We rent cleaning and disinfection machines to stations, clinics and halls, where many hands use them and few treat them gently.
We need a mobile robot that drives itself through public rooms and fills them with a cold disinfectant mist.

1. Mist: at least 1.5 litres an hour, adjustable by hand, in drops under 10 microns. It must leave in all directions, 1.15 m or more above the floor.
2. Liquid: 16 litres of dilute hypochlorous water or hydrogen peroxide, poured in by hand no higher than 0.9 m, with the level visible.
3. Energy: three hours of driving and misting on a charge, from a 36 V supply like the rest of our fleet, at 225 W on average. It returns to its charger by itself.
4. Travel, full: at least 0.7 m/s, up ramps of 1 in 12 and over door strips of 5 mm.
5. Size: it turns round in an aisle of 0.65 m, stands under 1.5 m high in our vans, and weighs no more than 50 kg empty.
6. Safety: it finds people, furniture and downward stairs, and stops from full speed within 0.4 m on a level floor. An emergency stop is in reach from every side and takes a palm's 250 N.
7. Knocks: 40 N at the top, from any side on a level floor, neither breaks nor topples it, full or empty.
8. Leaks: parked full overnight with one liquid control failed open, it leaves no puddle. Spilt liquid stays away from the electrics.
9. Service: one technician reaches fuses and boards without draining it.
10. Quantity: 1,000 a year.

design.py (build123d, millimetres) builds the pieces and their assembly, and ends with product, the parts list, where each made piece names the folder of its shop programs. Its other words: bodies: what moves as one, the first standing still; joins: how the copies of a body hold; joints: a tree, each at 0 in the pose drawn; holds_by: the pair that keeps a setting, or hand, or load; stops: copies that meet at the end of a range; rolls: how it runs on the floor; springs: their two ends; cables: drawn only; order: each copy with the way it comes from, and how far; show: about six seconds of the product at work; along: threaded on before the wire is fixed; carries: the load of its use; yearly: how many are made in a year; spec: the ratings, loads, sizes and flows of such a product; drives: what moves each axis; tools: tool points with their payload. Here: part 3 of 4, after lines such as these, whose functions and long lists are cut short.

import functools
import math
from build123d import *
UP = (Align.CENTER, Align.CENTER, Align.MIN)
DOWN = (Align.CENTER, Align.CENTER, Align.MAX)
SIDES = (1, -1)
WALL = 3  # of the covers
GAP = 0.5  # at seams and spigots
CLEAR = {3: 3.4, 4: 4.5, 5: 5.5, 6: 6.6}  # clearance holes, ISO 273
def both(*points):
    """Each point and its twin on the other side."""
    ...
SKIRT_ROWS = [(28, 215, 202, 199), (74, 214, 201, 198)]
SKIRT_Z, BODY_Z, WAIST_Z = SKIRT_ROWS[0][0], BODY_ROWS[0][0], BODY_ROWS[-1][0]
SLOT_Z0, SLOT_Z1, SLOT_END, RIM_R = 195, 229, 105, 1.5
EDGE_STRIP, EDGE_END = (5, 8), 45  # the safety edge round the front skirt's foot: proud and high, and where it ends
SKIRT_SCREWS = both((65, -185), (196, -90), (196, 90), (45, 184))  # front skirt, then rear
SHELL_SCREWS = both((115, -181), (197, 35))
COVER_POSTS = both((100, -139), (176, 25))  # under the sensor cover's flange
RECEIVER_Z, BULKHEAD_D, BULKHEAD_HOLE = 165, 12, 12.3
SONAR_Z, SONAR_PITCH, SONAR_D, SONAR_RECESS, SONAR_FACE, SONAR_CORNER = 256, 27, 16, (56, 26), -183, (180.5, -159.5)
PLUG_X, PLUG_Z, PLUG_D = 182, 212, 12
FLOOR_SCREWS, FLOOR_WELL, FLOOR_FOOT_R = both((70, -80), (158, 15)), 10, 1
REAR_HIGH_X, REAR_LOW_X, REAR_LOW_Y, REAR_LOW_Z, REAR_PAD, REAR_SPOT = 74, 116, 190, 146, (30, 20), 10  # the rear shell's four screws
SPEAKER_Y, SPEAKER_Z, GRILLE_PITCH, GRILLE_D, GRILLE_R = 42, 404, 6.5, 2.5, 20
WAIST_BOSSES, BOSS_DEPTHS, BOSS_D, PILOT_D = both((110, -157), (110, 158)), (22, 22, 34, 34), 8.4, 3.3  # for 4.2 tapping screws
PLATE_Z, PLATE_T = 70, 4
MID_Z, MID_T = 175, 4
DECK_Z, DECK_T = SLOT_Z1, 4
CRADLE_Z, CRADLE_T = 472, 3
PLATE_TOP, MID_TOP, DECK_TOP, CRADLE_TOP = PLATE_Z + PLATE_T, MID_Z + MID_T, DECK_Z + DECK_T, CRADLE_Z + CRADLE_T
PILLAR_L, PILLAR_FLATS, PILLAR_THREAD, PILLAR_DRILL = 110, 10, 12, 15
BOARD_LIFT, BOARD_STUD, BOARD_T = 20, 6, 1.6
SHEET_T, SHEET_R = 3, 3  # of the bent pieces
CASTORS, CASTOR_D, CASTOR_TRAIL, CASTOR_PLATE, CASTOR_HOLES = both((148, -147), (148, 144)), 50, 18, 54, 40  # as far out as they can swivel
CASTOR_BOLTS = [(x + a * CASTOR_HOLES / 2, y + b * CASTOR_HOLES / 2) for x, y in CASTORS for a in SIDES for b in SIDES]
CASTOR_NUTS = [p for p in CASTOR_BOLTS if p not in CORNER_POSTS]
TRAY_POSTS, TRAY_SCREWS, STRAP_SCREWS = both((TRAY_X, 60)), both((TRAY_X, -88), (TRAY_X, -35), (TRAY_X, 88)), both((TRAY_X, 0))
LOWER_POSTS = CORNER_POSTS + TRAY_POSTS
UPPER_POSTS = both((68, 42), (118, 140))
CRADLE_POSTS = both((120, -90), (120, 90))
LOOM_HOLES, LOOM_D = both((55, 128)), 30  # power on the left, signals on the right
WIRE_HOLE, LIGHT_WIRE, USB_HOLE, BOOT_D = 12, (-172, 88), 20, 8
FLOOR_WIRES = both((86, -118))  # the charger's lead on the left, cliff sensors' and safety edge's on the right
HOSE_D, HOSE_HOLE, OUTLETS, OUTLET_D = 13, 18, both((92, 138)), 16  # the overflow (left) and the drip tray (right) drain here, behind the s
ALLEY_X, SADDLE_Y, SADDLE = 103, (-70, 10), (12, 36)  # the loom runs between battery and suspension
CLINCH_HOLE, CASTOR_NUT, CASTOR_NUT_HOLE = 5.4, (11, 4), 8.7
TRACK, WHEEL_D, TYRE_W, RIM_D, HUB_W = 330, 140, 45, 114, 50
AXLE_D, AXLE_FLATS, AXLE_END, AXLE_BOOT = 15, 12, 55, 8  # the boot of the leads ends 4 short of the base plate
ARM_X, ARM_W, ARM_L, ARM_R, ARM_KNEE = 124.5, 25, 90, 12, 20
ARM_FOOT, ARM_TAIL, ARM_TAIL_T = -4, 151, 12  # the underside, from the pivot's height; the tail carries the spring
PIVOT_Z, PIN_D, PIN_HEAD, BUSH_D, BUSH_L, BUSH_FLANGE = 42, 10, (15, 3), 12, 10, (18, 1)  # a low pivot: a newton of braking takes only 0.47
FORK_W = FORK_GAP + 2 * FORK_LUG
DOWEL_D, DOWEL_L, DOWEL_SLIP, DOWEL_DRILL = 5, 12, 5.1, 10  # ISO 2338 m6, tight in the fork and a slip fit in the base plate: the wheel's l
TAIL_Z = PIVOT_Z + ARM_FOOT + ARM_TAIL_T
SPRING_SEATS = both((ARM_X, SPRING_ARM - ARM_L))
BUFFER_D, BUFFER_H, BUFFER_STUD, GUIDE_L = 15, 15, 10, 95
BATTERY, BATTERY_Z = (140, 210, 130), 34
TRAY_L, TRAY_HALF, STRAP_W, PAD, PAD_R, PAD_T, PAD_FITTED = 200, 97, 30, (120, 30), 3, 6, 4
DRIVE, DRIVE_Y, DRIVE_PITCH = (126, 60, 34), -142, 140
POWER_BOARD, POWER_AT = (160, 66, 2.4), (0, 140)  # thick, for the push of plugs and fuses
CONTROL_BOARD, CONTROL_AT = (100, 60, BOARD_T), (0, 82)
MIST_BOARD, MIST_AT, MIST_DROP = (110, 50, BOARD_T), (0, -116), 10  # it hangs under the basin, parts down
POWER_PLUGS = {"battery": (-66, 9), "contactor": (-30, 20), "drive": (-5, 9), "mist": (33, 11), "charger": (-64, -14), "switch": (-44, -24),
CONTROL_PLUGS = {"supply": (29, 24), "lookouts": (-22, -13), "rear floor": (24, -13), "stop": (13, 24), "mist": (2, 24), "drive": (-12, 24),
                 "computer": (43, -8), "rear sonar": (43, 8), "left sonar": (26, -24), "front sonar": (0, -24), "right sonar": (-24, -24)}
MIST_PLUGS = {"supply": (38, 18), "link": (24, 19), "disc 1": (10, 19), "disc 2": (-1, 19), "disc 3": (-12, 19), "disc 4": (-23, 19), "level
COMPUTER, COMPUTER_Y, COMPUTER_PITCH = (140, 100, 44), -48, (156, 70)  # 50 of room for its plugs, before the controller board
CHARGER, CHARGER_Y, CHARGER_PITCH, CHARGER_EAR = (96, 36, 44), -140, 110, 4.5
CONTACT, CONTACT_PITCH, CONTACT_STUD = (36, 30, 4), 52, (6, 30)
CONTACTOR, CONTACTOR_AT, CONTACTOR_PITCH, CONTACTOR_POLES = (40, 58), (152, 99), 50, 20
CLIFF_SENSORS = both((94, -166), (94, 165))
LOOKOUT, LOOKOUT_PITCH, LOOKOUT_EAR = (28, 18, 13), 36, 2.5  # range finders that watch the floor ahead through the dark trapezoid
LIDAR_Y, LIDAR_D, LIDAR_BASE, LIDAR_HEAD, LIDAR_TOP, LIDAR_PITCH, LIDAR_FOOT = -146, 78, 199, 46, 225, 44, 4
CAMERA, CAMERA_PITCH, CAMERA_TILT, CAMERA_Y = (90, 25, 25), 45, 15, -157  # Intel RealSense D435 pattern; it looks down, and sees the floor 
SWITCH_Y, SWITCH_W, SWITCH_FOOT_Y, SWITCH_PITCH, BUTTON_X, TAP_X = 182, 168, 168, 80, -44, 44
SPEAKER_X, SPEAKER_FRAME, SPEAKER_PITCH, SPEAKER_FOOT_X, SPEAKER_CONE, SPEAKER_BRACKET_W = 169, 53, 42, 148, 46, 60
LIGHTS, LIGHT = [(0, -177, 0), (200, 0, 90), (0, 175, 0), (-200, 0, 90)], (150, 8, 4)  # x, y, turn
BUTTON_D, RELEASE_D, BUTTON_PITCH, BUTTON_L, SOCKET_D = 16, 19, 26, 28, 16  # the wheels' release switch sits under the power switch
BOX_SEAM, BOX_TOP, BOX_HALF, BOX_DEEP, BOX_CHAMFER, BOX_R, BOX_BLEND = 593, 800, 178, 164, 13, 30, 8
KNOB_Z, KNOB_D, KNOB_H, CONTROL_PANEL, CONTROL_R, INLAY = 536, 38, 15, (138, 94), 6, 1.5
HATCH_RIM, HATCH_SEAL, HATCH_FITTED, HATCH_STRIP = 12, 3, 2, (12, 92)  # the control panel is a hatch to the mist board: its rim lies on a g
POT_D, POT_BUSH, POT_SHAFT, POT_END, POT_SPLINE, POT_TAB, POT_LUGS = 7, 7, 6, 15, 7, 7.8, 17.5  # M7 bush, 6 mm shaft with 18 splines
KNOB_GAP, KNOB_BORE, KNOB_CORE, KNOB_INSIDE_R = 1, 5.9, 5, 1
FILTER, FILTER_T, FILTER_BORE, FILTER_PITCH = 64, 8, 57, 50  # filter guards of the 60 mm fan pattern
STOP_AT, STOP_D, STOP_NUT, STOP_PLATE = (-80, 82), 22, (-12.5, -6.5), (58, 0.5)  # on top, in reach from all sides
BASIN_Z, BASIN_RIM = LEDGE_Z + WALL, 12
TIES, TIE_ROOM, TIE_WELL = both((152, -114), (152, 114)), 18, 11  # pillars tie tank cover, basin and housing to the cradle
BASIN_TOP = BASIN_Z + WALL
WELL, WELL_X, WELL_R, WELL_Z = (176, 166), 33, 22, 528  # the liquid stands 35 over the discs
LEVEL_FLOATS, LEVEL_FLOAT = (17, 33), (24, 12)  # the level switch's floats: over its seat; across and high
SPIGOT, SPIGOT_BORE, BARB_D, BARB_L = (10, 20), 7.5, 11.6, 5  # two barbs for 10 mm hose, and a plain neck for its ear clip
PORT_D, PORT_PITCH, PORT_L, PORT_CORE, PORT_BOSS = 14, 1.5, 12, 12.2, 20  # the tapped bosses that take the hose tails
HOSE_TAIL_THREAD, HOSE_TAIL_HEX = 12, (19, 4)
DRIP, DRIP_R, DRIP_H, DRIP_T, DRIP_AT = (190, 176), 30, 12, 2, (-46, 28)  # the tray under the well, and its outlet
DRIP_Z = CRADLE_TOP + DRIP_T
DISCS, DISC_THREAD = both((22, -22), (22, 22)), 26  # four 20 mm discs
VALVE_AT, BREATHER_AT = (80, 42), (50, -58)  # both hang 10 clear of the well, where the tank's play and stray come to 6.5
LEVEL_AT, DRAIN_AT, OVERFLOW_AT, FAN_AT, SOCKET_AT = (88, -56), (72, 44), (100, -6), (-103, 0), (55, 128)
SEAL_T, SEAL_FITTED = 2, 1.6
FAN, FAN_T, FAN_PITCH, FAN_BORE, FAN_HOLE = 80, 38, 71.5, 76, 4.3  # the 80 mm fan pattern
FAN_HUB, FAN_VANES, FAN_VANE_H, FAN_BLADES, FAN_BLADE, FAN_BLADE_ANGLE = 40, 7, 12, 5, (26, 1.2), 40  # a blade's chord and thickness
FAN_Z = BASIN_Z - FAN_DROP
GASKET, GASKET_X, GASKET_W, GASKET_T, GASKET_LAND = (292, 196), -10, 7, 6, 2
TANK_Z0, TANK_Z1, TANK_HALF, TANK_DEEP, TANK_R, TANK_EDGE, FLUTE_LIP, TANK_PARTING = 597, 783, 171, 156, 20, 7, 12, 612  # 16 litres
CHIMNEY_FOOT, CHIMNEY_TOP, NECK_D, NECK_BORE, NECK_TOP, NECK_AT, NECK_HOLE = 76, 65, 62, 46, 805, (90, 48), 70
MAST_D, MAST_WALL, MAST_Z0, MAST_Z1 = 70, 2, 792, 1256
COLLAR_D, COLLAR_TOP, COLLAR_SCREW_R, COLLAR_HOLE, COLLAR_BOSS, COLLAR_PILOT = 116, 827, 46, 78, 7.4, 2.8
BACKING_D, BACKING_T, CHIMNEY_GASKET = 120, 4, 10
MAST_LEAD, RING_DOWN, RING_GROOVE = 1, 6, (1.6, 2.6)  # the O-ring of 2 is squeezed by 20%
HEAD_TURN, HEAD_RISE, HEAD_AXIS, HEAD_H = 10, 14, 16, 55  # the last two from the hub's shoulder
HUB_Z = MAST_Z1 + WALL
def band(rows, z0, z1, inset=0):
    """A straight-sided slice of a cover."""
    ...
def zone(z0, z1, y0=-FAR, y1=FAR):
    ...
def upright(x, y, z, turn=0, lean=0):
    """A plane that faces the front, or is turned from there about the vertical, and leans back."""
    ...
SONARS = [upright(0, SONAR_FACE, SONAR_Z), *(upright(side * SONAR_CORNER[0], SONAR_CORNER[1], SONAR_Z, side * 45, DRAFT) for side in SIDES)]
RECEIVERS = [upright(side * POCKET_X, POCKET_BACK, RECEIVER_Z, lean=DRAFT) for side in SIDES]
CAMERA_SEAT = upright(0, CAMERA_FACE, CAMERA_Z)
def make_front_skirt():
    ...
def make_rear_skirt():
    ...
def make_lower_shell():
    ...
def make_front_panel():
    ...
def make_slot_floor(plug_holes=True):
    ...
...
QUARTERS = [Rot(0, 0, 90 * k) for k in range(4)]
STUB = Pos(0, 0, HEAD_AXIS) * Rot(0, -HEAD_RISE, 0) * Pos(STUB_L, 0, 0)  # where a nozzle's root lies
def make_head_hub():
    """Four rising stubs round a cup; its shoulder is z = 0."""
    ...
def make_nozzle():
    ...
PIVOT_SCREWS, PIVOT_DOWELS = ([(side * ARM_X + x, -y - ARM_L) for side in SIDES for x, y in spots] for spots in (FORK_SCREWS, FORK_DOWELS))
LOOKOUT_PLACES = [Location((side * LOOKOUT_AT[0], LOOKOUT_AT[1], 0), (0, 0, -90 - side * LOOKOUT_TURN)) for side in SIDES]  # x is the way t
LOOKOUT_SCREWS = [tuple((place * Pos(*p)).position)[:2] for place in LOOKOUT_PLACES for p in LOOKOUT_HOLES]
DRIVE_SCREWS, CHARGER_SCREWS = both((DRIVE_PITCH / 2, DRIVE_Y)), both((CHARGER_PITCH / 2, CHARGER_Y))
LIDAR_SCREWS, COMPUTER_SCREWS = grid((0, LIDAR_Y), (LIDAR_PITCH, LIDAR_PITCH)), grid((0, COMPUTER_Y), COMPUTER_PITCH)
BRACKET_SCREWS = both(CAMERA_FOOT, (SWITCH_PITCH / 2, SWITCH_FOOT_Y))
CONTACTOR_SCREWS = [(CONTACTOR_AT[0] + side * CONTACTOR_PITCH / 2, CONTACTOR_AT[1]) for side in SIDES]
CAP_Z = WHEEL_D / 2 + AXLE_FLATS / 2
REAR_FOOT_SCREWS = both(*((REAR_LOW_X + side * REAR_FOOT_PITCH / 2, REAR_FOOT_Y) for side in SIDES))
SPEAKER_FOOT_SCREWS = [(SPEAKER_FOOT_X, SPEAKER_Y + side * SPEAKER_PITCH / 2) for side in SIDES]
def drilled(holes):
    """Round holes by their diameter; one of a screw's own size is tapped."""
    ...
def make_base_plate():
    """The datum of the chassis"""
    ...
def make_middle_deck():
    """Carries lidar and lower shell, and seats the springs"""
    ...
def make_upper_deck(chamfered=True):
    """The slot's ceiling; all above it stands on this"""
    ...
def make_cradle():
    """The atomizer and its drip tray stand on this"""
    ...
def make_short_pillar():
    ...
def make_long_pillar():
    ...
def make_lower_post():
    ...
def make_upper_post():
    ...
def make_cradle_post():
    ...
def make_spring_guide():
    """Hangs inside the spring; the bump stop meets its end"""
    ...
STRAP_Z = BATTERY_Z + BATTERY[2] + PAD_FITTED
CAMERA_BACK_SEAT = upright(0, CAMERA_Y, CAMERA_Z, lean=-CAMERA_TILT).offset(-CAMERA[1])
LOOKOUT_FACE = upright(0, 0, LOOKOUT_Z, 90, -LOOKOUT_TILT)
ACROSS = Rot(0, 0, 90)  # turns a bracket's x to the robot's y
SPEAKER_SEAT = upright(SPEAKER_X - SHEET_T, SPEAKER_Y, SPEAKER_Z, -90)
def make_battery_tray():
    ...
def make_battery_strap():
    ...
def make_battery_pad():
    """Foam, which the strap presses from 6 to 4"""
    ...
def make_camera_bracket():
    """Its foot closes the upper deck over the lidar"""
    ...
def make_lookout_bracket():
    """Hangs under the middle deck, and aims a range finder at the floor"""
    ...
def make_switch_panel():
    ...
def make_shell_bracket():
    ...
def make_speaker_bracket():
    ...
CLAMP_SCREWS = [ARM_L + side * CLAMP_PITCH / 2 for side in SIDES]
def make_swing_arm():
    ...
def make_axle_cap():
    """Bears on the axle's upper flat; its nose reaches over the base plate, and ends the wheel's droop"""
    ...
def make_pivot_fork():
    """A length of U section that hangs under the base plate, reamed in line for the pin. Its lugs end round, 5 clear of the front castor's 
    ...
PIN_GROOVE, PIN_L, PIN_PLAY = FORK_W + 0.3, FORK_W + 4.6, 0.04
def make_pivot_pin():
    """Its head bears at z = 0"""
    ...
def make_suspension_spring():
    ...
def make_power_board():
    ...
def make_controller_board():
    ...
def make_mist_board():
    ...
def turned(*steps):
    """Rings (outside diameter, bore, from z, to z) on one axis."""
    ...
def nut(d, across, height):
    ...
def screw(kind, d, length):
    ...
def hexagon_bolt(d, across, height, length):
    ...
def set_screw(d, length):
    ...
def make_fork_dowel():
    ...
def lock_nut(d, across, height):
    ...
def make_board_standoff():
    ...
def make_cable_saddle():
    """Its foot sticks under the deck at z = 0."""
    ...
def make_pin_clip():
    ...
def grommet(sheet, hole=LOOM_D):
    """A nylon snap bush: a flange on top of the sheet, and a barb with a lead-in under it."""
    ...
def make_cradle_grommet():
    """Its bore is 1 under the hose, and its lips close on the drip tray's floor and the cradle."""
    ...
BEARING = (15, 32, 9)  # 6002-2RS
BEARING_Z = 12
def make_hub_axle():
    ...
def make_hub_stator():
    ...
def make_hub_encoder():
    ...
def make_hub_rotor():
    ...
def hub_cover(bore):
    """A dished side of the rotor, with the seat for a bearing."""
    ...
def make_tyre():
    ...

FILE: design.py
# Castor: its plate's top is z = 0, and the wheel trails at -x
CASTOR_AXLE = Location((-CASTOR_TRAIL, 0, CASTOR_D / 2 - PLATE_Z), (90, 0, 0))


def make_castor_plate():
    with BuildPart() as plate:
        with BuildSketch():
            RectangleRounded(CASTOR_PLATE, CASTOR_PLATE, 5)
            with GridLocations(CASTOR_HOLES, CASTOR_HOLES, 2, 2):
                Circle(6.2 / 2, mode=Mode.SUBTRACT)
        extrude(amount=-2)
        add(turned((32, 0, -5.9, -2), (8, 0, -12.1, -5.9), (11.6, 0, -14, -12.1)))  # upper race and king pin
    return plate.part


def make_castor_fork():
    with BuildPart() as fork:
        with BuildSketch(Plane.XZ):
            with Locations((-CASTOR_TRAIL, CASTOR_D / 2 - PLATE_Z)):
                Circle(8)
            with Locations((0, -14)):
                Rectangle(40, 8)
            make_hull()
        extrude(amount=14.5, both=True)
        with Locations((0, 0, -12)):
            Box(2 * CASTOR_PLATE, 25, CASTOR_PLATE, align=DOWN, mode=Mode.SUBTRACT)
        add(turned((36, 0, -10, -6)))  # lower race
        Cylinder(4.1, 26, mode=Mode.SUBTRACT)
        with Locations(CASTOR_AXLE):
            Cylinder(3, 29)  # the axle, riveted flush
    return fork.part


def make_castor_wheel():
    with BuildPart() as wheel:
        Cylinder(CASTOR_D / 2, 20)
        fillet(wheel.edges().filter_by(GeomType.CIRCLE), 3)
        for z in (-10, 4):
            add(turned((34, 15, z, z + 6)), mode=Mode.SUBTRACT)
        Cylinder(7.5, 24.6)
        Cylinder(3.1, 25, mode=Mode.SUBTRACT)
    return wheel.part


def eared_box(size, screws, ear, ear_t=3):
    """A case with a flange at each end, whose holes take M4."""
    with BuildPart() as case:
        with BuildSketch():
            RectangleRounded(2 * screws[0][0] + 14, ear, 4)
            add(drilled([(CLEAR[4], screws)]), mode=Mode.SUBTRACT)
        extrude(amount=ear_t)
        with BuildSketch():
            RectangleRounded(*size[:2], 3)
        extrude(amount=size[2])
    return case.part


def make_battery():
    with BuildPart() as pack:
        Box(*BATTERY, align=UP)
        fillet(pack.edges(), 4)
    return pack.part


DRIVE_PLUGS = {"left": 48, "supply": 24, "release": 0, "link": -24, "right": -48}
COMPUTER_PLUGS = {"supply": 55, "camera": 35, "controller": 15, "speaker": -5, "lidar": -30}
ANTENNA_AT = (-55, 38)


def make_servo_drive():
    with BuildPart() as drive:
        add(eared_box(DRIVE, both((DRIVE_PITCH / 2, 0)), 30))
        with Locations((0, -12, DRIVE[2])):  # fins
            with GridLocations(8, 0, 14, 1):
                Box(4, 36, 14, mode=Mode.SUBTRACT)
        with Locations([(x, 16, DRIVE[2]) for x in DRIVE_PLUGS.values()]):
            Box(22, 10, 6, align=UP)
    return drive.part


def make_computer():
    with BuildPart() as computer:
        add(eared_box(COMPUTER, grid((0, 0), COMPUTER_PITCH), COMPUTER[1] - 10))
        with Locations((0, -12, COMPUTER[2])):  # fins
            with GridLocations(8, 0, 16, 1):
                Box(4, COMPUTER[1] - 24, 16, mode=Mode.SUBTRACT)
        with Locations([(x, COMPUTER[1] / 2, COMPUTER[2] / 2) for x in COMPUTER_PLUGS.values()]):
            Box(14, 4, 9)
        with Locations((*ANTENNA_AT, COMPUTER[2])):
            Cylinder(6.35 / 2, 6, align=UP)  # SMA socket, 1/4-36
    return computer.part

def make_charging_block():
    """Hangs under the base plate's front; z runs down from there. The robot drives on to the dock with the beacon in sight of both receivers."""
    with BuildPart() as block:
        add(eared_box(CHARGER, both((CHARGER_PITCH / 2, 0)), 24, CHARGER_EAR))
        with Locations((CHARGER[0] / 2, -CHARGER[1] / 4, CHARGER[2] / 2)):  # the lead's boot
            Cylinder(BOOT_D / 2, BOOT_D, rotation=(0, 90, 0))
        with Locations([(x, y, CHARGER[2]) for x, y in both((CONTACT_PITCH / 2, 0))]):
            Cylinder(CONTACT_STUD[0] / 2, CONTACT_STUD[1], align=DOWN, mode=Mode.SUBTRACT)
    return block.part


def make_charging_contact():
    with BuildPart() as contact:
        Box(*CONTACT, align=UP)
        chamfer(contact.edges().group_by(Axis.Z)[-1].filter_by(Axis.X), 3)
        Cylinder(CONTACT_STUD[0] / 2, CONTACT_STUD[1], align=DOWN)
    return contact.part


def make_contactor():
    with BuildPart() as contactor:
        with BuildSketch():
            SlotCenterToCenter(CONTACTOR_PITCH, 12)
            add(drilled([(CLEAR[4], both((CONTACTOR_PITCH / 2, 0)))]), mode=Mode.SUBTRACT)
        extrude(amount=3)
        Cylinder(CONTACTOR[0] / 2, CONTACTOR[1], align=UP)
        with Locations((0, 0, CONTACTOR[1])):
            Box(CONTACTOR[0] - 2, 2, 10, align=UP)  # the wall between the poles
            with GridLocations(0, CONTACTOR_POLES, 1, 2):
                Cylinder(5, 6, align=UP)
    return contactor.part


def make_safety_edge():
    with BuildPart() as strip:
        add(band(SKIRT_ROWS, SKIRT_Z, SKIRT_Z + EDGE_STRIP[1], -EDGE_STRIP[0]))
        fillet([edge for face in strip.faces().filter_by(Axis.Z) for edge in face.edges()], 2.5)
        add(band(SKIRT_ROWS, SKIRT_Z, BODY_Z), mode=Mode.SUBTRACT)
        add(zone(0, BODY_Z, y1=EDGE_END), mode=Mode.INTERSECT)
    return strip.part


def make_cliff_sensor():
    """It looks along +z."""
    with BuildPart() as sensor:
        add(turned((18, 0, 0, 9), (BULKHEAD_D, 0, -14, 0)))
        with Locations((0, 0, 9)):
            with GridLocations(7, 0, 2, 1):  # sender and receiver
                Cylinder(2.5, 2, mode=Mode.SUBTRACT)
    return sensor.part


def make_lookout_sensor():
    """It looks along +z."""
    with BuildPart() as sensor:
        with BuildSketch():
            SlotCenterToCenter(LOOKOUT_PITCH, 8)
            add(drilled([(CLEAR[3], both((LOOKOUT_PITCH / 2, 0)))]), mode=Mode.SUBTRACT)
        extrude(amount=LOOKOUT_EAR)
        with BuildSketch():
            RectangleRounded(*LOOKOUT[:2], 4)
        extrude(amount=LOOKOUT[2])
        with Locations((0, 0, LOOKOUT[2])):
            with GridLocations(13, 0, 2, 1):  # sender and receiver
                Cylinder(5, 2, mode=Mode.SUBTRACT)
    return sensor.part


def push_switch(d):
    return turned((d + 3, 0, 0, 2), (d - 3, 0, 2, 3.5), (d, 0, -BUTTON_L, 0))


def make_light_strip():
    with BuildPart() as strip:
        Box(*LIGHT, align=DOWN)
        fillet(strip.edges().group_by(Axis.Z)[0].filter_by(Axis.X), 2)
    return strip.part


def make_lidar_base():
    top = LIDAR_BASE - MID_TOP
    with BuildPart() as base:
        Cylinder(LIDAR_D / 2, top, align=UP)
        chamfer(base.edges().group_by(Axis.Z)[-1], 1)
        add(turned((12, 0, top, top + 6), (16, 0, top + 6, top + 8), (BOOT_D, 0, -MID_T, 0)))  # spindle, and the lead's boot
        with GridLocations(LIDAR_PITCH, LIDAR_PITCH, 2, 2):
            Cylinder(CLEAR[3] / 2, top, align=UP, mode=Mode.SUBTRACT)
            with Locations((0, 0, LIDAR_FOOT)):
                Cylinder(3.3, top, align=UP, mode=Mode.SUBTRACT)
    return base.part


def make_lidar_head():
    foot, top = LIDAR_BASE - MID_TOP + 0.1, LIDAR_TOP - MID_TOP
    with BuildPart() as head:
        add(turned((LIDAR_HEAD, 12.1, foot, foot + 5.8), (LIDAR_HEAD, 16.2, foot + 5.8, foot + 8), (LIDAR_HEAD, 0, foot + 8, top)))
        fillet(head.edges().group_by(Axis.Z)[-1], 2)
        with Locations([upright(side * 8, -LIDAR_HEAD / 2, foot + 15) for side in SIDES]):  # sender and receiver
            Cylinder(5, 10, mode=Mode.SUBTRACT)
    return head.part


def make_depth_camera():
    """It looks along +z; its back is z = 0."""
    with BuildPart() as camera:
        with BuildSketch():
            SlotOverall(CAMERA[0], CAMERA[2])
        extrude(amount=CAMERA[1])
        with GridLocations(CAMERA_PITCH, 0, 2, 1):
            Cylinder(3 / 2, 6, align=UP, mode=Mode.SUBTRACT)
        with Locations((0, 0, CAMERA[1])):
            with GridLocations(25, 0, 3, 1):
                Cylinder(5, 2, mode=Mode.SUBTRACT)
    return camera.part


def make_ultrasonic_sensor():
    """Sender and receiver in rubber sleeves, whose lips are pushed through the cover from inside."""
    with BuildPart() as sensor:
        with BuildSketch(Plane.XY.offset(-WALL - GAP)):
            RectangleRounded(SONAR_PITCH + SONAR_D + 3, SONAR_D + 5, 6)
        extrude(amount=-14)
        with Locations((0, 0, -WALL - GAP)):
            with GridLocations(SONAR_PITCH, 0, 2, 1):
                Cylinder(SONAR_D / 2 - 0.05, WALL + GAP + 0.1, align=UP)
        with Locations((0, 0, 0.1)):
            with GridLocations(SONAR_PITCH, 0, 2, 1):
                Cone(SONAR_D / 2 + 0.4, SONAR_D / 2 - 0.6, 1.2, align=UP)
                Cylinder(SONAR_D / 2 - 2.5, 1.2, align=UP, mode=Mode.SUBTRACT)
    return sensor.part


def make_docking_receiver():
    with BuildPart() as receiver:
        add(turned((19, 0, 0, 10), (BULKHEAD_D, 0, -22, 0)))
        fillet(receiver.edges().group_by(Axis.Z)[-1], 5)
    return receiver.part


def make_stop_body():
    return turned((29.5, 0, 0, 5), (29.5, 18.3, 5, 11), (STOP_D, 0, -14, 0))


def make_stop_head():
    with BuildPart() as head:
        add(turned((40, 0, 20, 39), (18, 0, 10, 20)))
        fillet(head.edges().group_by(Axis.Z)[-1], 9.5)
    return head.part


def make_stop_contacts():
    with BuildPart() as contacts:
        with Locations((0, 0, -14)):
            Box(29.5, 29.5, 6, align=DOWN)
        with Locations((0, 0, -20)):
            with GridLocations(10, 0, 2, 1):
                Box(9.7, 38, 28, align=DOWN)
    return contacts.part


def make_speaker():
    """Its rim is z = 0 and its magnet lies toward +z."""
    with BuildPart() as speaker:
        with BuildSketch():
            RectangleRounded(SPEAKER_FRAME, SPEAKER_FRAME, 5)
            with GridLocations(SPEAKER_PITCH, SPEAKER_PITCH, 2, 2):
                Circle(CLEAR[3] / 2, mode=Mode.SUBTRACT)
        extrude(amount=2)
        Cone(SPEAKER_CONE / 2 + 2, 14, 13, align=UP)
        add(turned((36, 0, 13, 24)))
        Cone(SPEAKER_CONE / 2, 7, 10, align=UP, mode=Mode.SUBTRACT)
    return speaker.part


def make_potentiometer():
    """Its front plate is z = 0."""
    with BuildPart() as body:
        add(turned((16.5, 0, -8.5, 0), (POT_D, 0, 0, POT_BUSH)))
        fillet(body.edges().sort_by(Axis.Z)[0], 0.8)
        with Locations((0, 0, -2.6)):  # the track's board, and its lugs
            Box(14, POT_LUGS - 5, 1.4, align=(Align.CENTER, Align.MAX, Align.CENTER))
        with Locations([(x, 0, -3.55) for x in (-5, 0, 5)]):
            Box(2.2, POT_LUGS, 0.5, align=(Align.CENTER, Align.MAX, Align.CENTER))
        with Locations((POT_TAB, 0, 0.5)):
            Box(0.9, 2.4, 2)
        add(turned((POT_SHAFT + 0.12, 0, -1.5, POT_BUSH)), mode=Mode.SUBTRACT)
    return body.part


def make_potentiometer_shaft():
    with BuildPart() as shaft:
        add(turned((POT_SHAFT, 0, -1.4, POT_END)))
        chamfer(shaft.edges().group_by(Axis.Z)[-1], 0.5)
        with BuildSketch(Plane.XY.offset(POT_END)):
            Rectangle(1, POT_D)  # the split lets the knob spring on
            with PolarLocations(POT_SHAFT / 2, 18, start_angle=10):
                Rectangle(0.5, 0.4)
        extrude(amount=-POT_SPLINE, mode=Mode.SUBTRACT)
    return shaft.part


def make_transducer():
    """A 20 mm disc in a threaded nose, on its driver and heat sink; z = 0 bears on the seal."""
    with BuildPart() as transducer:
        Box(40, 40, 30, align=DOWN)
        with Locations((0, 0, -30)):
            with GridLocations(6, 0, 6, 1):
                Box(3, 40, 24, mode=Mode.SUBTRACT)
        add(turned((DISC_THREAD, 0, 0, 6.6), (DISC_THREAD, 20, 6.6, 10.6)))
    return transducer.part


# The float lifts up to 0.4 N against 0.06 N of a full tank; with the level 6 up, its pad presses the seat's lip with 17 kPa against the tank's 2
VALVE_SEAT, VALVE_LIFT, FLOAT_D, FLOAT_H = -14, 3, 56, 24


def make_float_valve():
    """A strainer on a stem through the tank's floor, a narrow lip as seat, and a cage for the float; z = 0 bears on the seal."""
    roof, foot, cage = VALVE_SEAT + 1, VALVE_SEAT - VALVE_LIFT - FLOAT_H - 2, FLOAT_D + 5
    with BuildPart() as valve:
        add(turned((BULKHEAD_D, 5, 0, 12), (20, 5, -5, 0), (14, 5, roof + 2, -5), (cage, 5, roof, roof + 2), (6, 5, VALVE_SEAT, roof), (cage, FLOAT_D + 0.6, foot, roof), (cage, FLOAT_D - 10, foot - 2, foot)))
        chamfer(valve.edges().group_by(Axis.Z)[0].sort_by(SortBy.RADIUS)[-1], 2)
        add(turned((10, 8, 12, 26), (10, 0, 26, 27)))
        with Locations((0, 0, 19)):  # the strainer's slits
            with PolarLocations(4.5, 16):
                Box(2, 0.3, 12, mode=Mode.SUBTRACT)
        with Locations((0, 0, foot + 4)):
            with PolarLocations(FLOAT_D / 2, 4):
                Box(16, 26, roof - foot - 4, align=UP, mode=Mode.SUBTRACT)
    return valve.part


def make_float():
    top = VALVE_SEAT - VALVE_LIFT
    return turned((FLOAT_D, 0, top - 2 - FLOAT_H, top - 2), (9, 0, top - 2, top))


def make_level_switch():
    """The lower float reports a dry well, the upper a valve that leaks: it is wholly under 9 before the overflow runs."""
    floats = [(LEVEL_FLOAT[0], 8, z, z + LEVEL_FLOAT[1]) for z in LEVEL_FLOATS]
    return turned((BULKHEAD_D, 0, -12, 0), (20, 0, 0, 4), (8, 0, 4, floats[-1][-1] + 4), *floats)


def barbed_spigot():
    """From z = 0 up."""
    r, length, crest = SPIGOT[0] / 2, SPIGOT[1], BARB_D / 2
    with BuildPart() as spigot:
        with BuildSketch(Plane.XZ):
            barbs = [(x, length - k * BARB_L) for k in (2, 1) for x in (r, crest)]
            Polygon((SPIGOT_BORE / 2, 0), (r, 0), *barbs, (r - 0.4, length), (SPIGOT_BORE / 2, length), align=None)
        revolve(axis=Axis.Z)
    return spigot.part


def make_hose_tail():
    """Its hexagon bears on the seal at z = 0."""
    with BuildPart() as tail:
        add(nut(SPIGOT_BORE, *HOSE_TAIL_HEX))
        add(turned((PORT_D, SPIGOT_BORE, -HOSE_TAIL_THREAD, 0), (PORT_BOSS + 2, SPIGOT_BORE, 0, 1)))
        add(Pos(0, 0, HOSE_TAIL_HEX[1]) * barbed_spigot())
    return tail.part


def make_drain_fitting():
    """An outlet to the floor; its duckbill lets liquid out, and keeps the fog in and the dust out."""
    with BuildPart() as fitting:
        add(turned((22, SPIGOT_BORE, 0, 3), (OUTLET_D, SPIGOT_BORE, -12, 0)))
        add(Pos(0, 0, 3) * barbed_spigot())
        with Locations((0, 0, -12)):
            Cone(4.5, 6.5, 12, align=DOWN)
            Box(SPIGOT_BORE, 0.6, 12, align=DOWN, mode=Mode.SUBTRACT)
    return fitting.part


def make_drain_tap():
    """Shut, until the hose to the bucket is plugged in."""
    with BuildPart() as tap:
        add(turned((BULKHEAD_D, 7, -12, 0), (20, 0, 0, 3), (20, 11, 3, 12), (20, 10.2, 7, 8), (SPIGOT[0] - 0.5, 7, -24, -12)))  # the latch's lip narrows the socket
        with Locations((0, 0, -24)):  # a barb that the nut passes over
            Cone(SPIGOT[0] / 2 - 0.25, SPIGOT[0] / 2 + 0.4, BARB_L, align=UP)
            Cylinder(7 / 2, BARB_L, align=UP, mode=Mode.SUBTRACT)
        with Locations((0, 11, 8)):  # latch
            Box(10, 4, 5)
    return tap.part


def make_drain_plug():
    """It closes the drain tap's socket, short of the valve, which may stick open, and the latch springs into its groove; z = 0 is the tap's."""
    return turned((10.9, 0, 4, 6.8), (10, 0, 6.8, 8.2), (10.9, 0, 8.2, 12), (22, 0, 12, 14))


def make_fan_frame():
    """The air leaves through the guide vanes, at z = 0; the corners are closed, for long screws."""
    with BuildPart() as frame:
        with BuildSketch():
            RectangleRounded(FAN, FAN, 4)
            Circle(FAN_BORE / 2, mode=Mode.SUBTRACT)
            with Locations(FAN_HOLES):
                Circle(FAN_HOLE / 2, mode=Mode.SUBTRACT)
        extrude(amount=FAN_T)
        with PolarLocations(FAN / 4, FAN_VANES):
            Box(FAN / 2 - 1, FAN_BLADE[1], FAN_VANE_H, align=UP)
        with Locations((0, 0, FAN_VANE_H)):
            add(turned((FAN_HUB, 0, -FAN_VANE_H, 0), (8, 0, 0, 12), (12, 0, 12, 14)))
    return frame.part


def make_fan_rotor():
    with BuildPart() as rotor:
        with PolarLocations(0, FAN_BLADES):
            with Locations(Location((FAN_HUB / 3, 0, (FAN_VANE_H + FAN_T) / 2), (FAN_BLADE_ANGLE, 0, 0))):
                Box(FAN / 2, *FAN_BLADE, align=(Align.MIN, Align.CENTER, Align.CENTER))
        Cylinder(FAN_BORE / 2 - 1, FAN_T, align=UP, mode=Mode.INTERSECT)
        with Locations((0, 0, FAN_VANE_H)):
            add(turned((FAN_HUB, 8.1, 0.1, 11.9), (FAN_HUB, 12.2, 11.9, 14.1), (FAN_HUB, 0, 14.1, FAN_T - FAN_VANE_H - 2)))
    return rotor.part


def make_filter_guard():
    """Its front snaps off, to change the mat."""
    with BuildPart() as guard:
        with BuildSketch():
            RectangleRounded(FILTER, FILTER, 5)
            with Locations(FILTER_HOLES):
                Circle(CLEAR[4] / 2, mode=Mode.SUBTRACT)
        extrude(amount=FILTER_T)
        with BuildSketch():
            with GridLocations(7, 0, 8, 1):
                Rectangle(5.2, FILTER)
            Circle(FILTER_BORE / 2, mode=Mode.INTERSECT)
        extrude(amount=FILTER_T, mode=Mode.SUBTRACT)
        add(turned((FILTER_BORE, 0, 2, FILTER_T - 2)), mode=Mode.SUBTRACT)
        with Locations([(*p, WALL) for p in FILTER_HOLES]):
            Cylinder(4.2, FILTER_T, align=UP, mode=Mode.SUBTRACT)
    return guard.part


def make_service_plug():
    """Its head's underside is z = 0."""
    r = PLUG_D / 2 - 0.05
    with BuildPart() as plug:
        with BuildSketch(Plane.XZ):
            Polygon((0, 0), (r - 1, 0), (r - 1, -9.5), (r - 0.5, -9.5), (r + 0.4, -WALL - 0.8), (r, -WALL - 0.4), (r, 0), (7.75, 0), (7.75, 1.2), (0, 1.5), align=None)
        revolve(axis=Axis.Z)
        with PolarLocations(r, 4):
            with Locations((0, 0, -0.8)):
                Box(r, 1.5, 9, align=DOWN, mode=Mode.SUBTRACT)
    return plug.part


def make_mast_seal():
    with BuildPart() as ring:
        Torus(MAST_D / 2 + RING_GROOVE[0] / 2, 1)
    return ring.part


def at(spots, z, up=True):
    """Places at height z, whose own z points up or down."""
    return [Location((x, y, z), (0 if up else 180, 0, 0)) for x, y in spots]


def on(plane, spots=((0, 0),), z=0, out=True):
    return [plane.location * place for place in at(spots, z, out)]


ARMS = [Plane((side * ARM_X, -ARM_L, PIVOT_Z), x_dir=(0, 1, 0), z_dir=(1, 0, 0)).location for side in SIDES]
HUBS = [Pos(side * TRACK / 2, 0, WHEEL_D / 2) * Rot(0, 0, 90 - 90 * side) * Rot(0, 90, 0) for side in SIDES]
PINS = [Plane((side * (ARM_X + FORK_W / 2), -ARM_L, PIVOT_Z), x_dir=(0, 0, 1), z_dir=(-side, 0, 0)).location for side in SIDES]
CASTOR_PLACES = [Location((x, y, PLATE_Z), (0, 0, -90)) for x, y in CASTORS]
AXLE_Z = WHEEL_D / 2
BOARDS = [(POWER_BOARD, POWER_AT, PLATE_TOP), (CONTROL_BOARD, CONTROL_AT, DECK_TOP)]  # on standoffs
MIST_Z = BASIN_Z - MIST_DROP
TAP = SWITCH_SEAT.location * Pos(-TAP_X, 0)
BUTTON, RELEASE = (SWITCH_SEAT.location * Pos(-BUTTON_X, side * BUTTON_PITCH / 2) for side in SIDES)
LOOKOUTS = [Plane(place * LOOKOUT_FACE.location) for place in LOOKOUT_PLACES]
PORTS = at([DRAIN_AT, OVERFLOW_AT], WELL_Z - PORT_L, False) + at([DRIP_AT], DRIP_Z - PORT_L, False)
STOP = Pos(*STOP_AT, BOX_TOP + STOP_PLATE[1])
WELL_UNDER = WELL_Z - WALL
VALVE_Z = TANK_Z0 - SEAL_FITTED
BACKING_Z = BOX_TOP - 2 * WALL - BACKING_T
SEAL_SINK = (SEAL_T - SEAL_FITTED) / 2
HEAD = Pos(0, 0, HUB_Z) * Rot(0, 0, HEAD_TURN)
NOZZLES = [HEAD * quarter * STUB for quarter in QUARTERS]
FLIP = Rot(180, 0, 0)

if __name__ == "__main__":
    m3x6, m3x8, m4x8, m4x12, m6x16 = (screw("ISO7380", d, length) for d, length in ((3, 6), (3, 8), (4, 8), (4, 12), (6, 16)))
    bulkhead_nut, bulkhead_seal = nut(BULKHEAD_D, 16, 4), turned((19, BULKHEAD_D, 0, SEAL_T))
    inner_ring, outer_ring = turned((20.4, BEARING[0], 0, BEARING[2])), turned((BEARING[1], 20.5, 0, BEARING[2]))
    bearing_places = [hub * Pos(0, 0, z) for hub in HUBS for z in (BEARING_Z, -BEARING_Z - BEARING[2])]

    def many(piece, places):
        return [place * piece for place in places]

    assembly = Compound(children=[
        Pos(0, 0, PLATE_Z) * make_base_plate(),  # Base plate-1
        *many(make_castor_plate(), CASTOR_PLACES),  # Castor plate
        *many(make_castor_fork(), CASTOR_PLACES),  # Castor fork
        *many(make_castor_wheel(), [place * CASTOR_AXLE for place in CASTOR_PLACES]),  # Castor wheel
        *many(m6x16, at(CASTOR_BOLTS, PLATE_Z - 2, False)),  # Castor bolt
        *many(turned((CASTOR_NUT[0], 6, 0, CASTOR_NUT[1]), (CASTOR_NUT_HOLE, 6, -0.9, 0)), at(CASTOR_NUTS, PLATE_TOP)),  # Castor nut
        make_battery_tray(),  # Battery tray-1
        *many(m4x8, at(TRAY_SCREWS, PLATE_Z - SHEET_T, False)),  # Tray screw
        *many(m6x16, at(TRAY_POSTS, PLATE_Z - SHEET_T, False)),  # Tray post screw
        *many(make_lower_post(), at(LOWER_POSTS, PLATE_TOP)),  # Lower post
        *many(make_pivot_fork(), at(both((ARM_X, -ARM_L)), PLATE_Z, False)),  # Pivot fork
        *many(make_fork_dowel(), at(PIVOT_DOWELS, PLATE_TOP - DOWEL_L)),  # Fork dowel
        *many(m6x16, at(PIVOT_SCREWS, PLATE_TOP)),  # Fork screw
        *many(make_swing_arm(), ARMS),  # Swing arm
        *many(turned((BUSH_FLANGE[0], PIN_D, 0, BUSH_FLANGE[1]), (BUSH_D, PIN_D, BUSH_FLANGE[1] - BUSH_L, 0)), [arm * way * Pos(0, 0, ARM_W / 2) for arm in ARMS for way in (Pos(), FLIP)]),  # Pivot bush
        *many(make_pivot_pin(), PINS),  # Pivot pin
        *many(make_pin_clip(), [pin * Pos(0, 0, PIN_GROOVE) for pin in PINS]),  # Pin clip
        *many(make_axle_cap(), [place * ACROSS for place in at(both((ARM_X, 0)), CAP_Z)]),  # Axle cap
        *many(screw("ISO4762", 6, 50), at([(side * ARM_X, y - ARM_L) for side in SIDES for y in CLAMP_SCREWS], PIVOT_Z + ARM_FOOT, False)),  # Cap screw
        *many(turned((BUFFER_D, 0, 0, BUFFER_H), (4, 0, -BUFFER_STUD, 0)), at(SPRING_SEATS, TAIL_Z)),  # Bump stop
        *many(make_suspension_spring(), at(SPRING_SEATS, TAIL_Z)),  # Suspension spring
        *many(make_hub_axle(), HUBS),  # Hub axle
        *many(make_hub_stator(), HUBS),  # Hub stator
        *many(make_hub_encoder(), HUBS),  # Hub encoder
        *many(inner_ring, bearing_places),  # Hub bearing inner ring
        *many(outer_ring, bearing_places),  # Hub bearing outer ring
        *many(make_hub_rotor(), HUBS),  # Hub rotor
        *many(hub_cover(0), HUBS),  # Hub outer cover
        *many(hub_cover(AXLE_D + 0.4), [hub * FLIP for hub in HUBS]),  # Hub inner cover
        *many(make_tyre(), HUBS),  # Tyre
        Pos(0, 0, BATTERY_Z) * make_battery(),  # Battery-1
        Pos(0, 0, STRAP_Z - PAD_T) * make_battery_pad(),  # Battery pad-1
        make_battery_strap(),  # Battery strap-1
        *many(m4x8, at(STRAP_SCREWS, PLATE_TOP + SHEET_T)),  # Strap screw
        Pos(0, DRIVE_Y, PLATE_TOP) * make_servo_drive(),  # Servo drive-1
        *many(m4x8, at(DRIVE_SCREWS, PLATE_TOP + 3)),  # Drive screw
        Pos(0, CHARGER_Y, PLATE_Z) * FLIP * make_charging_block(),  # Charging block-1
        Pos(CONTACT_PITCH / 2, CHARGER_Y, PLATE_Z - CHARGER[2]) * FLIP * make_charging_contact(),  # Plus contact-1
        Pos(-CONTACT_PITCH / 2, CHARGER_Y, PLATE_Z - CHARGER[2]) * FLIP * make_charging_contact(),  # Minus contact-1
        *many(m4x8, at(CHARGER_SCREWS, PLATE_Z - CHARGER_EAR, False)),  # Charger screw
        *many(make_cliff_sensor(), at(CLIFF_SENSORS, PLATE_Z, False)),  # Cliff sensor
        *many(bulkhead_nut, at(CLIFF_SENSORS, PLATE_TOP)),  # Cliff sensor nut
        *many(grommet(PLATE_T, WIRE_HOLE), at(FLOOR_WIRES, PLATE_Z)),  # Lead grommet
        Pos(*CONTACTOR_AT, PLATE_TOP) * make_contactor(),  # Contactor-1
        *many(m4x8, at(CONTACTOR_SCREWS, PLATE_TOP + 3)),  # Contactor screw
        *many(make_drain_fitting(), at(OUTLETS, PLATE_TOP)),  # Drain fitting
        *many(nut(OUTLET_D, 22, 5), [place * ACROSS for place in at(OUTLETS, PLATE_Z, False)]),  # Drain fitting nut
        *many(make_light_strip(), [Location((x, y, PLATE_Z), (0, 0, turn)) for x, y, turn in LIGHTS]),  # LED strip
        Pos(*LIGHT_WIRE, PLATE_Z) * grommet(PLATE_T, WIRE_HOLE),  # Light grommet-1
        *many(make_board_standoff(), [place for size, centre, z in BOARDS for place in at(board_screws(size, centre), z)]),  # Board standoff
        *many(m3x6, [place for size, centre, z in BOARDS for place in at(board_screws(size, centre), z + BOARD_LIFT + size[2])]),  # Board screw
        Pos(*POWER_AT, PLATE_TOP + BOARD_LIFT) * make_power_board(),  # Power board-1
        make_front_skirt(),  # Front skirt-1
        make_safety_edge(),  # Safety edge-1
        make_rear_skirt(),  # Rear skirt-1
        *many(m4x8, at(SKIRT_SCREWS, PLATE_TOP + WALL)),  # Skirt screw
        Pos(0, 0, MID_Z) * make_middle_deck(),  # Middle deck-1
        *many(make_spring_guide(), at(SPRING_SEATS, MID_Z - GUIDE_L)),  # Spring guide
        *many(m6x16, at(SPRING_SEATS, MID_TOP)),  # Guide screw
        *many(make_upper_post(), at(UPPER_POSTS, MID_TOP)),  # Upper post
        *many(m6x16, at(UPPER_POSTS, MID_Z, False)),  # Upper post screw
        *many(grommet(MID_T), at(LOOM_HOLES, MID_Z) + at(LOOM_HOLES, DECK_Z)),  # Loom grommet
        *many(grommet(MID_T, HOSE_HOLE), at(OUTLETS, MID_Z) + at(OUTLETS, DECK_Z)),  # Hose grommet
        *many(make_cable_saddle(), at(both(*((ALLEY_X, y) for y in SADDLE_Y)), MID_Z)),  # Cable saddle
        *many(make_shell_bracket(), [place * ACROSS for place in at(both((REAR_LOW_X, 0)), 0)]),  # Shell bracket
        *many(m4x8, at(REAR_FOOT_SCREWS, MID_Z - SHEET_T, False)),  # Shell bracket screw
        *many(turned((7.9, 4, 0, 2), (CLINCH_HOLE, 4, -0.9, 0)), [place for seat in REAR_SEATS for place in on(seat, z=-SHEET_T, out=False)]),  # Clinch nut
        *many(make_lookout_bracket(), LOOKOUT_PLACES),  # Lookout bracket
        *many(m4x8, at(LOOKOUT_SCREWS, MID_Z - SHEET_T, False)),  # Lookout bracket screw
        *many(make_lookout_sensor(), [seat.location for seat in LOOKOUTS]),  # Lookout sensor
        *many(m3x6, [place for seat in LOOKOUTS for place in on(seat, both((LOOKOUT_PITCH / 2, 0)), LOOKOUT_EAR)]),  # Lookout screw
        Pos(0, LIDAR_Y, MID_TOP) * make_lidar_base(),  # Lidar base-1
        Pos(0, LIDAR_Y, MID_TOP) * make_lidar_head(),  # Lidar head-1
        *many(m3x8, at(LIDAR_SCREWS, MID_TOP + LIDAR_FOOT)),  # Lidar screw
        *many(m6x16, at(LOWER_POSTS, MID_TOP)),  # Middle deck screw
        make_lower_shell(),  # Lower shell-1
        make_front_panel(),  # Front panel-1
        *many(make_docking_receiver(), [seat.location for seat in RECEIVERS]),  # Docking receiver
        *many(bulkhead_nut, [place for seat in RECEIVERS for place in on(seat, z=-WALL, out=False)]),  # Receiver nut
        *many(m4x8, at(SHELL_SCREWS, MID_TOP + WALL)),  # Shell screw
        make_slot_floor(),  # Slot floor-1
        *many(make_service_plug(), [upright(side * PLUG_X, SLOT_END + 0.1, PLUG_Z).location for side in SIDES]),  # Service plug
        *many(m4x8, at(FLOOR_SCREWS, MID_TOP + WALL)),  # Floor screw
        Pos(0, 0, DECK_Z) * make_upper_deck(),  # Upper deck-1
        *many(make_cradle_post(), at(CRADLE_POSTS, DECK_TOP)),  # Cradle post
        *many(hexagon_bolt(6, 10, 4, 16), at(CRADLE_POSTS, DECK_Z, False)),  # Cradle post screw
        *many(m6x16, at(UPPER_POSTS, DECK_TOP)),  # Upper deck screw

        Pos(0, COMPUTER_Y, DECK_TOP) * make_computer(),  # Computer-1
        *many(m4x8, at(COMPUTER_SCREWS, DECK_TOP + 3)),  # Computer screw
        Pos(ANTENNA_AT[0], COMPUTER_Y + ANTENNA_AT[1], DECK_TOP + COMPUTER[2]) * turned((10, 6.35, 0, 7), (10, 0, 7, 30), (7, 0, 30, 105)),  # Antenna-1
        Pos(*CONTROL_AT, DECK_TOP + BOARD_LIFT) * make_controller_board(),  # Controller board-1
        ACROSS * make_camera_bracket(),  # Camera bracket-1
        CAMERA_BACK_SEAT.location * make_depth_camera(),  # Depth camera-1
        *many(m3x6, on(CAMERA_BACK_SEAT, both((CAMERA_PITCH / 2, 0)), -SHEET_T, False)),  # Camera screw
        ACROSS * make_switch_panel(),  # Switch panel-1
        *many(m4x8, at(BRACKET_SCREWS, DECK_TOP + SHEET_T)),  # Bracket screw
        BUTTON * push_switch(BUTTON_D),  # Power switch-1
        BUTTON * Pos(0, 0, -SHEET_T - 3) * nut(BUTTON_D, 19, 3),  # Power switch nut-1
        RELEASE * push_switch(RELEASE_D),  # Release switch-1
        RELEASE * Pos(0, 0, -SHEET_T - 3) * nut(RELEASE_D, 22, 3),  # Release switch nut-1
        TAP * make_drain_tap(),  # Drain tap-1
        TAP * make_drain_plug(),  # Drain plug-1
        *many(make_short_pillar(), at(COVER_POSTS, DECK_TOP) + at(TIES, CRADLE_TOP)),  # Short pillar
        *many(m4x12, at(COVER_POSTS, DECK_Z, False) + at(TIES, CRADLE_Z, False)),  # Pillar screw
        make_sensor_cover(),  # Sensor cover-1
        CAMERA_SEAT.location * make_camera_window(),  # Camera window-1
        *many(make_ultrasonic_sensor(), [seat.location for seat in (*SONARS, SWITCH_SEAT)]),  # Ultrasonic sensor
        make_rear_shell(),  # Rear shell-1
        *many(m4x8, [place for seat in REAR_SEATS for place in on(seat, z=WALL)]),  # Rear shell screw
        *many(m4x12, at(COVER_POSTS, WAIST_Z + WALL)),  # Cover screw
        make_waist(),  # Waist-1
        Pos(0, 0, CRADLE_Z) * make_cradle(),  # Cradle-1
        make_drip_tray(),  # Drip tray-1
        *many(make_cradle_grommet(), at([DRAIN_AT, OVERFLOW_AT], CRADLE_Z)),  # Cradle grommet
        Pos(0, SPEAKER_Y, 0) * make_speaker_bracket(),  # Speaker bracket-1
        *many(m3x8, at(SPEAKER_FOOT_SCREWS, CRADLE_Z - SHEET_T, False)),  # Speaker bracket screw
        SPEAKER_SEAT.location * make_speaker(),  # Speaker-1
        *many(m3x6, on(SPEAKER_SEAT, grid((0, 0), (SPEAKER_PITCH, SPEAKER_PITCH)), 2)),  # Speaker screw
        Pos(*SOCKET_AT, CRADLE_Z) * turned((SOCKET_D, 0, 0, 12), (19, 0, -2, 0), (SOCKET_D, 0, -8, -2)),  # Atomizer socket-1
        Pos(*SOCKET_AT, CRADLE_TOP) * nut(SOCKET_D, 19, 3),  # Socket nut-1
        Pos(*SOCKET_AT, CRADLE_Z) * turned((19, SOCKET_D, -8, -3), (19, 0, -12, -8), (15, 0, -38, -12)),  # Atomizer plug-1
        *many(m6x16, at(CRADLE_POSTS, CRADLE_TOP)),  # Cradle screw
        *many(screw("TAPPING", 4.2, 16), at(WAIST_BOSSES, CRADLE_TOP)),  # Waist screw
        Pos(0, 0, CRADLE_TOP) * make_waist_gasket(),  # Waist gasket-1
        make_atomizer_housing(),  # Atomizer housing-1
        CONTROLS.offset(-WALL).location * make_control_panel(),  # Control panel-1
        HATCH_SEAT.offset(HATCH_FITTED - HATCH_SEAL).location * make_hatch_gasket(),  # Hatch gasket-1
        *many(make_hatch_strip(), on(HATCH_SEAT, both((HATCH_SCREWS[0][0], 0)), -WALL, False)),  # Hatch strip
        *many(m4x12, on(CONTROLS, HATCH_SCREWS)),  # Hatch screw
        CONTROLS.offset(-WALL).location * make_potentiometer(),  # Potentiometer-1
        CONTROLS.offset(-WALL).location * make_potentiometer_shaft(),  # Potentiometer shaft-1
        CONTROLS.location * nut(POT_D, 10, 2.5),  # Potentiometer nut-1
        CONTROLS.offset(KNOB_GAP).location * make_knob(),  # Knob-1
        *many(make_filter_guard(), [seat.location for seat in INTAKES]),  # Filter guard
        *many(turned((FILTER_BORE, 0, 2, FILTER_T - 2)), [seat.location for seat in INTAKES]),  # Filter mat
        *many(m4x12, [place for seat in INTAKES for place in on(seat, FILTER_HOLES, WALL)]),  # Filter screw
        *many(lock_nut(4, 7, 3.2), [place for seat in INTAKES for place in on(seat, FILTER_HOLES, -WALL, False)]),  # Filter nut
        make_basin(),  # Basin-1
        *many(turned((PORT_BOSS, PORT_D, 0, SEAL_T)), [port * Pos(0, 0, -SEAL_SINK) for port in PORTS]),  # Hose tail seal
        *many(make_hose_tail(), [port * Pos(0, 0, SEAL_FITTED) for port in PORTS]),  # Hose tail
        Pos(*MIST_AT, MIST_Z) * FLIP * make_mist_board(),  # Mist board-1
        *many(screw("TAPPING", 2.9, 9.5), at(MIST_SCREWS, MIST_Z - BOARD_T, False)),  # Mist board screw
        *many(make_transducer(), at(DISCS, WELL_UNDER - SEAL_FITTED)),  # Transducer
        *many(turned((36, DISC_THREAD, 0, SEAL_T)), at(DISCS, WELL_UNDER - SEAL_FITTED - SEAL_SINK)),  # Transducer seal
        *many(nut(DISC_THREAD, 31, 5), at(DISCS, WELL_Z)),  # Transducer ring
        Pos(*LEVEL_AT, WELL_Z + SEAL_FITTED) * make_level_switch(),  # Level switch-1
        *many(bulkhead_seal, at([LEVEL_AT], WELL_Z - SEAL_SINK) + at([VALVE_AT], VALVE_Z - SEAL_SINK)),  # Sealing ring
        *many(bulkhead_nut, at([LEVEL_AT], WELL_UNDER, False) + at([VALVE_AT], TANK_Z0 + WALL) + on(Plane(TAP), z=-SHEET_T, out=False)),  # Bulkhead nut
        Pos(*FAN_AT, FAN_Z) * FLIP * make_fan_frame(),  # Fan frame-1
        Pos(*FAN_AT, FAN_Z) * FLIP * make_fan_rotor(),  # Fan rotor-1
        *many(screw("TAPPING", 3.5, 45), at(FAN_SCREWS, FAN_Z - FAN_T, False)),  # Fan screw
        *many(set_screw(4, 25), at(TIES, BASIN_TOP + PILLAR_THREAD - 1 - 25, False)),  # Pillar stud
        *many(make_long_pillar(), at(TIES, BASIN_TOP)),  # Long pillar
        Pos(GASKET_X, 0, BASIN_TOP + GASKET_LAND) * make_tank_gasket(),  # Tank gasket-1
        make_tank(),  # Tank-1
        Pos(*BREATHER_AT, TANK_Z0) * make_breather(),  # Breather-1
        Pos(*VALVE_AT, VALVE_Z) * make_float_valve(),  # Float valve-1
        Pos(*VALVE_AT, VALVE_Z) * make_float(),  # Float-1
        make_tank_cover(),  # Tank cover-1
        LEVEL_SEAT.offset(-INLAY).location * make_level_window(),  # Level window-1
        *many(m4x12, at(TIES, BOX_TOP - WALL)),  # Tank cover screw
        Pos(0, 0, BOX_TOP - WALL) * make_lid(),  # Lid-1
        Pos(*NECK_AT, BOX_TOP) * turned((NECK_HOLE + 8, NECK_D - 2, -2 * WALL - 2, -2 * WALL), (NECK_HOLE, NECK_D - 2, -2 * WALL, 0), (NECK_HOLE + 8, NECK_D - 2, 0, 2)),  # Neck grommet-1
        Pos(*NECK_AT, NECK_TOP) * make_fill_plug(),  # Fill plug-1
        STOP * turned((STOP_PLATE[0], STOP_D + 0.3, -STOP_PLATE[1], 0)),  # Stop button plate-1
        STOP * make_stop_body(),  # Stop button body-1
        STOP * make_stop_head(),  # Stop button head-1
        STOP * turned((29, STOP_D, *STOP_NUT)),  # Stop button nut-1
        STOP * make_stop_contacts(),  # Stop button contacts-1
        Pos(0, 0, BOX_TOP) * make_collar(),  # Collar-1
        Pos(0, 0, BACKING_Z) * make_backing_ring(),  # Backing ring-1
        Pos(0, 0, BACKING_Z - CHIMNEY_GASKET) * make_chimney_gasket(),  # Chimney gasket-1
        *many(screw("TAPPING", 3.5, 22), at(COLLAR_SCREWS, BACKING_Z, False)),  # Collar screw
        Pos(0, 0, COLLAR_TOP - RING_DOWN) * make_mast_seal(),  # Mast seal-1
        Pos(0, 0, MAST_Z0) * make_mast(),  # Mast-1
        HEAD * make_head_flange(),  # Head flange-1
        HEAD * make_head_hub(),  # Head hub-1
        *many(make_nozzle(), NOZZLES),  # Nozzle
    ])


def made(name, material, finish, **more):
    return {name: {"folder": name.lower().replace(" ", "_"), "material": material, "finish": finish, **more}}


def bought(name, what, material=None, finish=None, grams=None, *threads):
    entry = {"bought": what, "material": material, "finish": finish, "grams": grams, "threads": list(threads)}
    return {name: {key: value for key, value in entry.items() if value}}


def thread(male, d, pitch, z0, z1, x=0, y=0):
    return {"male": male, "d": d, "pitch": pitch, "from": [x, y, z0], "to": [x, y, z1]}


def copies(name, last, first=1):
    return [f"{name}-{k}" for k in range(first, last + 1)]


def put(names, way, travel=60):
    return {"put": [names] if isinstance(names, str) else names, "from": [round(v, 5) for v in way], "travel": travel}


def group(name, first, *steps):
    return {"group": name, "steps": [{"put": [first] if isinstance(first, str) else first}, *steps]}


ABOVE, BELOW, FRONT, REAR = (0, 0, 1), (0, 0, -1), (0, -1, 0), (0, 1, 0)
HANDS = {"left": 1, "right": 2}
CORNERS = ["front left", "front right", "rear left", "rear right"]
WHITE, BLACK, FRAME = "#f1f2f4 plastic", "#1b1c1e plastic", "dark grey paint"
MOTOR = "servo hub motor 5.5 inch, 36 V 4.5 A 120 W, 250 rpm, 4.5 N m, 10 N m peak, 4096-count magnetic encoder, two 6002-2RS bearings, 140 x 45 polyurethane tyre, IP65"
CASTOR = "ball-raced plate castor, 70 high, holes 40 x 40, offset 18, 50 mm non-marking rubber wheel, 40 kg"
STOP_BUTTON = "emergency stop button 22 mm, 40 mm head, twist release, 2 NC on a clip-on block, IP65, with yellow plate"
LIDAR, BLOWER = "2D lidar with brushless scan motor, 25 m, 10 Hz, 5 V 2 W, USB", "high-pressure axial fan with brushless motor, guide vanes and soft start, 80 x 80 x 38, 12 V 10.8 W, 9000 rpm, 140 m3/h in free air, 380 Pa shut, IP55"
FAN_FILTER = "filter guard for a 60 mm fan, with snap-on front and foam mat"
POT, VALVE, DOCK = "rotary potentiometer 16 mm, 10k linear, splined shaft 15, M7", "float valve M12 with strainer, bore 5, 56 mm float, PP with FKM pad", "charging contact block, two poles, 48 V 20 A"


def motor_parts(k):
    """The fixed and the turning parts of hub motor k."""
    fixed = [f"Hub {part}-{k}" for part in ("axle", "stator", "encoder")] + copies("Hub bearing inner ring", 2 * k, 2 * k - 1)
    return fixed, [f"Hub {part}-{k}" for part in ("rotor", "outer cover", "inner cover")] + [f"Tyre-{k}"] + copies("Hub bearing outer ring", 2 * k, 2 * k - 1)


def arm_parts(k):
    return [f"{name}-{k}" for name in ("Swing arm", "Axle cap", "Bump stop")] + copies("Pivot bush", 2 * k, 2 * k - 1) + copies("Cap screw", 2 * k, 2 * k - 1) + motor_parts(k)[0]


def arm_steps(hand, k, side):
    return [group(f"{hand} arm", f"Swing arm-{k}", put(f"Pivot bush-{2 * k - 1}", (1, 0, 0), 20), put(f"Pivot bush-{2 * k}", (-1, 0, 0), 20), put(f"Bump stop-{k}", ABOVE)),
            put(f"@{hand} arm", BELOW, 80), put(f"Pivot pin-{k}", (side, 0, 0), 70), put(f"Pin clip-{k}", BELOW, 30),
            put(sum(motor_parts(k), []), ABOVE, 120), put(f"Axle cap-{k}", ABOVE), put(copies("Cap screw", 2 * k, 2 * k - 1), BELOW, 70)]


def board_steps(k, name):
    return [put(copies("Board standoff", 4 * k, 4 * k - 3), ABOVE), put(name, ABOVE), put(copies("Board screw", 4 * k, 4 * k - 3), ABOVE)]


def lead(d, finish, *points):
    """A cable through points of the body, or through (other body, point)."""
    return {"d": d, "finish": f"{finish} rubber", "through": [list(p) if isinstance(p[0], str) else ["body", list(p)] for p in points]}


def twin(*spots):
    """Plus and minus from one LED strip to the next, one above the other."""
    return [lead(1.6, colour, *((x, y, PLATE_Z - down - (0 if k in (0, len(spots) - 1) else 3)) for k, (x, y) in enumerate(spots))) for colour, down in (("red", 1.1), ("black", 2.9))]


def plug(k, name, rise=22):
    """The last two points of a lead that comes straight on to a plug of board k."""
    x, y = (POWER_PLUGS, CONTROL_PLUGS, MIST_PLUGS)[k][name]
    if k == MIST:
        return [(MIST_AT[0] + x, MIST_AT[1] - y, MIST_Z - BOARD_T - down) for down in (rise, 0)]
    size, centre, z = BOARDS[k]
    return [(centre[0] + x, centre[1] + y, z + BOARD_LIFT + size[2] + up) for up in (rise, 0)]


def drive_plug(name):
    return [(DRIVE_PLUGS[name], DRIVE_Y + 16, PLATE_TOP + DRIVE[2] + up) for up in (16, 6)]


def computer_plug(name):
    """The lead runs straight for the length of a USB plug."""
    return [(COMPUTER_PLUGS[name], COMPUTER_Y + COMPUTER[1] / 2 + 2 + out, DECK_TOP + COMPUTER[2] / 2 + up) for out, up in ((42, 14), (30, 1), (15, 0), (0, 0))]


def hose(*points):
    return {**lead(HOSE_D, "clear", *points), "finish": "clear"}


def riser(side, k):
    """Way k of six up through the two decks, in the power (1) or the signal (-1) loom; a half lies outside, between two."""
    r = 10.5 if k % 1 else 7
    x, y = side * LOOM_HOLES[0][0] + r * math.cos(math.radians(60 * k)), LOOM_HOLES[0][1] + r * math.sin(math.radians(60 * k))
    return [(x, y, z) for z in (MID_Z - 10, MID_TOP + 8, DECK_Z - 8, DECK_TOP + 12)]


def alley(side, z):
    """The way through the cable saddles, from the front to the rear."""
    return [(side * 92, -108, z), *((side * ALLEY_X, y, z) for y in (*SADDLE_Y, 85))]


POWER, CONTROL, MIST = range(3)
SOCKET_TOP, PLUG_END = (*SOCKET_AT, CRADLE_Z + 12), (*SOCKET_AT, CRADLE_Z - 38)
TAIL_ENDS = [tuple((port * Pos(0, 0, SEAL_FITTED + HOSE_TAIL_HEX[1] + SPIGOT[1])).position) for port in PORTS]
DOWNPIPES = [[(*outlet, z) for z in (255, 225, 170, PLATE_TOP + 3 + SPIGOT[1])] for outlet in OUTLETS]
POLE_Z, ELBOW_X = PLATE_TOP + CONTACTOR[1] + 6, TRACK / 2 - AXLE_END - AXLE_BOOT / 2
LOOKOUT_LEADS = [[tuple(LOOKOUTS[k].from_local_coords((x, -LOOKOUT[1] / 2 - down, LOOKOUT[2] / 2))) for down in (0, 8)] for k, x in ((0, 0), (1, 3), (1, -3))]
FLOOR_WAY = [(*FLOOR_WIRES[1], z) for z in (64, 88)]
LIGHT_FEED = [(-200, 75, 68), (-199, 86, 63), (-190, 92, 54), (-177, 90, 55), (*LIGHT_WIRE, 68), (*LIGHT_WIRE, 84), (-140, 100, 112), (-104, 112, 128), (-78, 138, 139), (-58, 138, 148), *riser(-1, 1), (-48, 130, 278), (-36, 118, 290), *plug(CONTROL, "lights")]

product = {
    "name": "Mobile mist disinfection robot",
    "yearly": 1000,
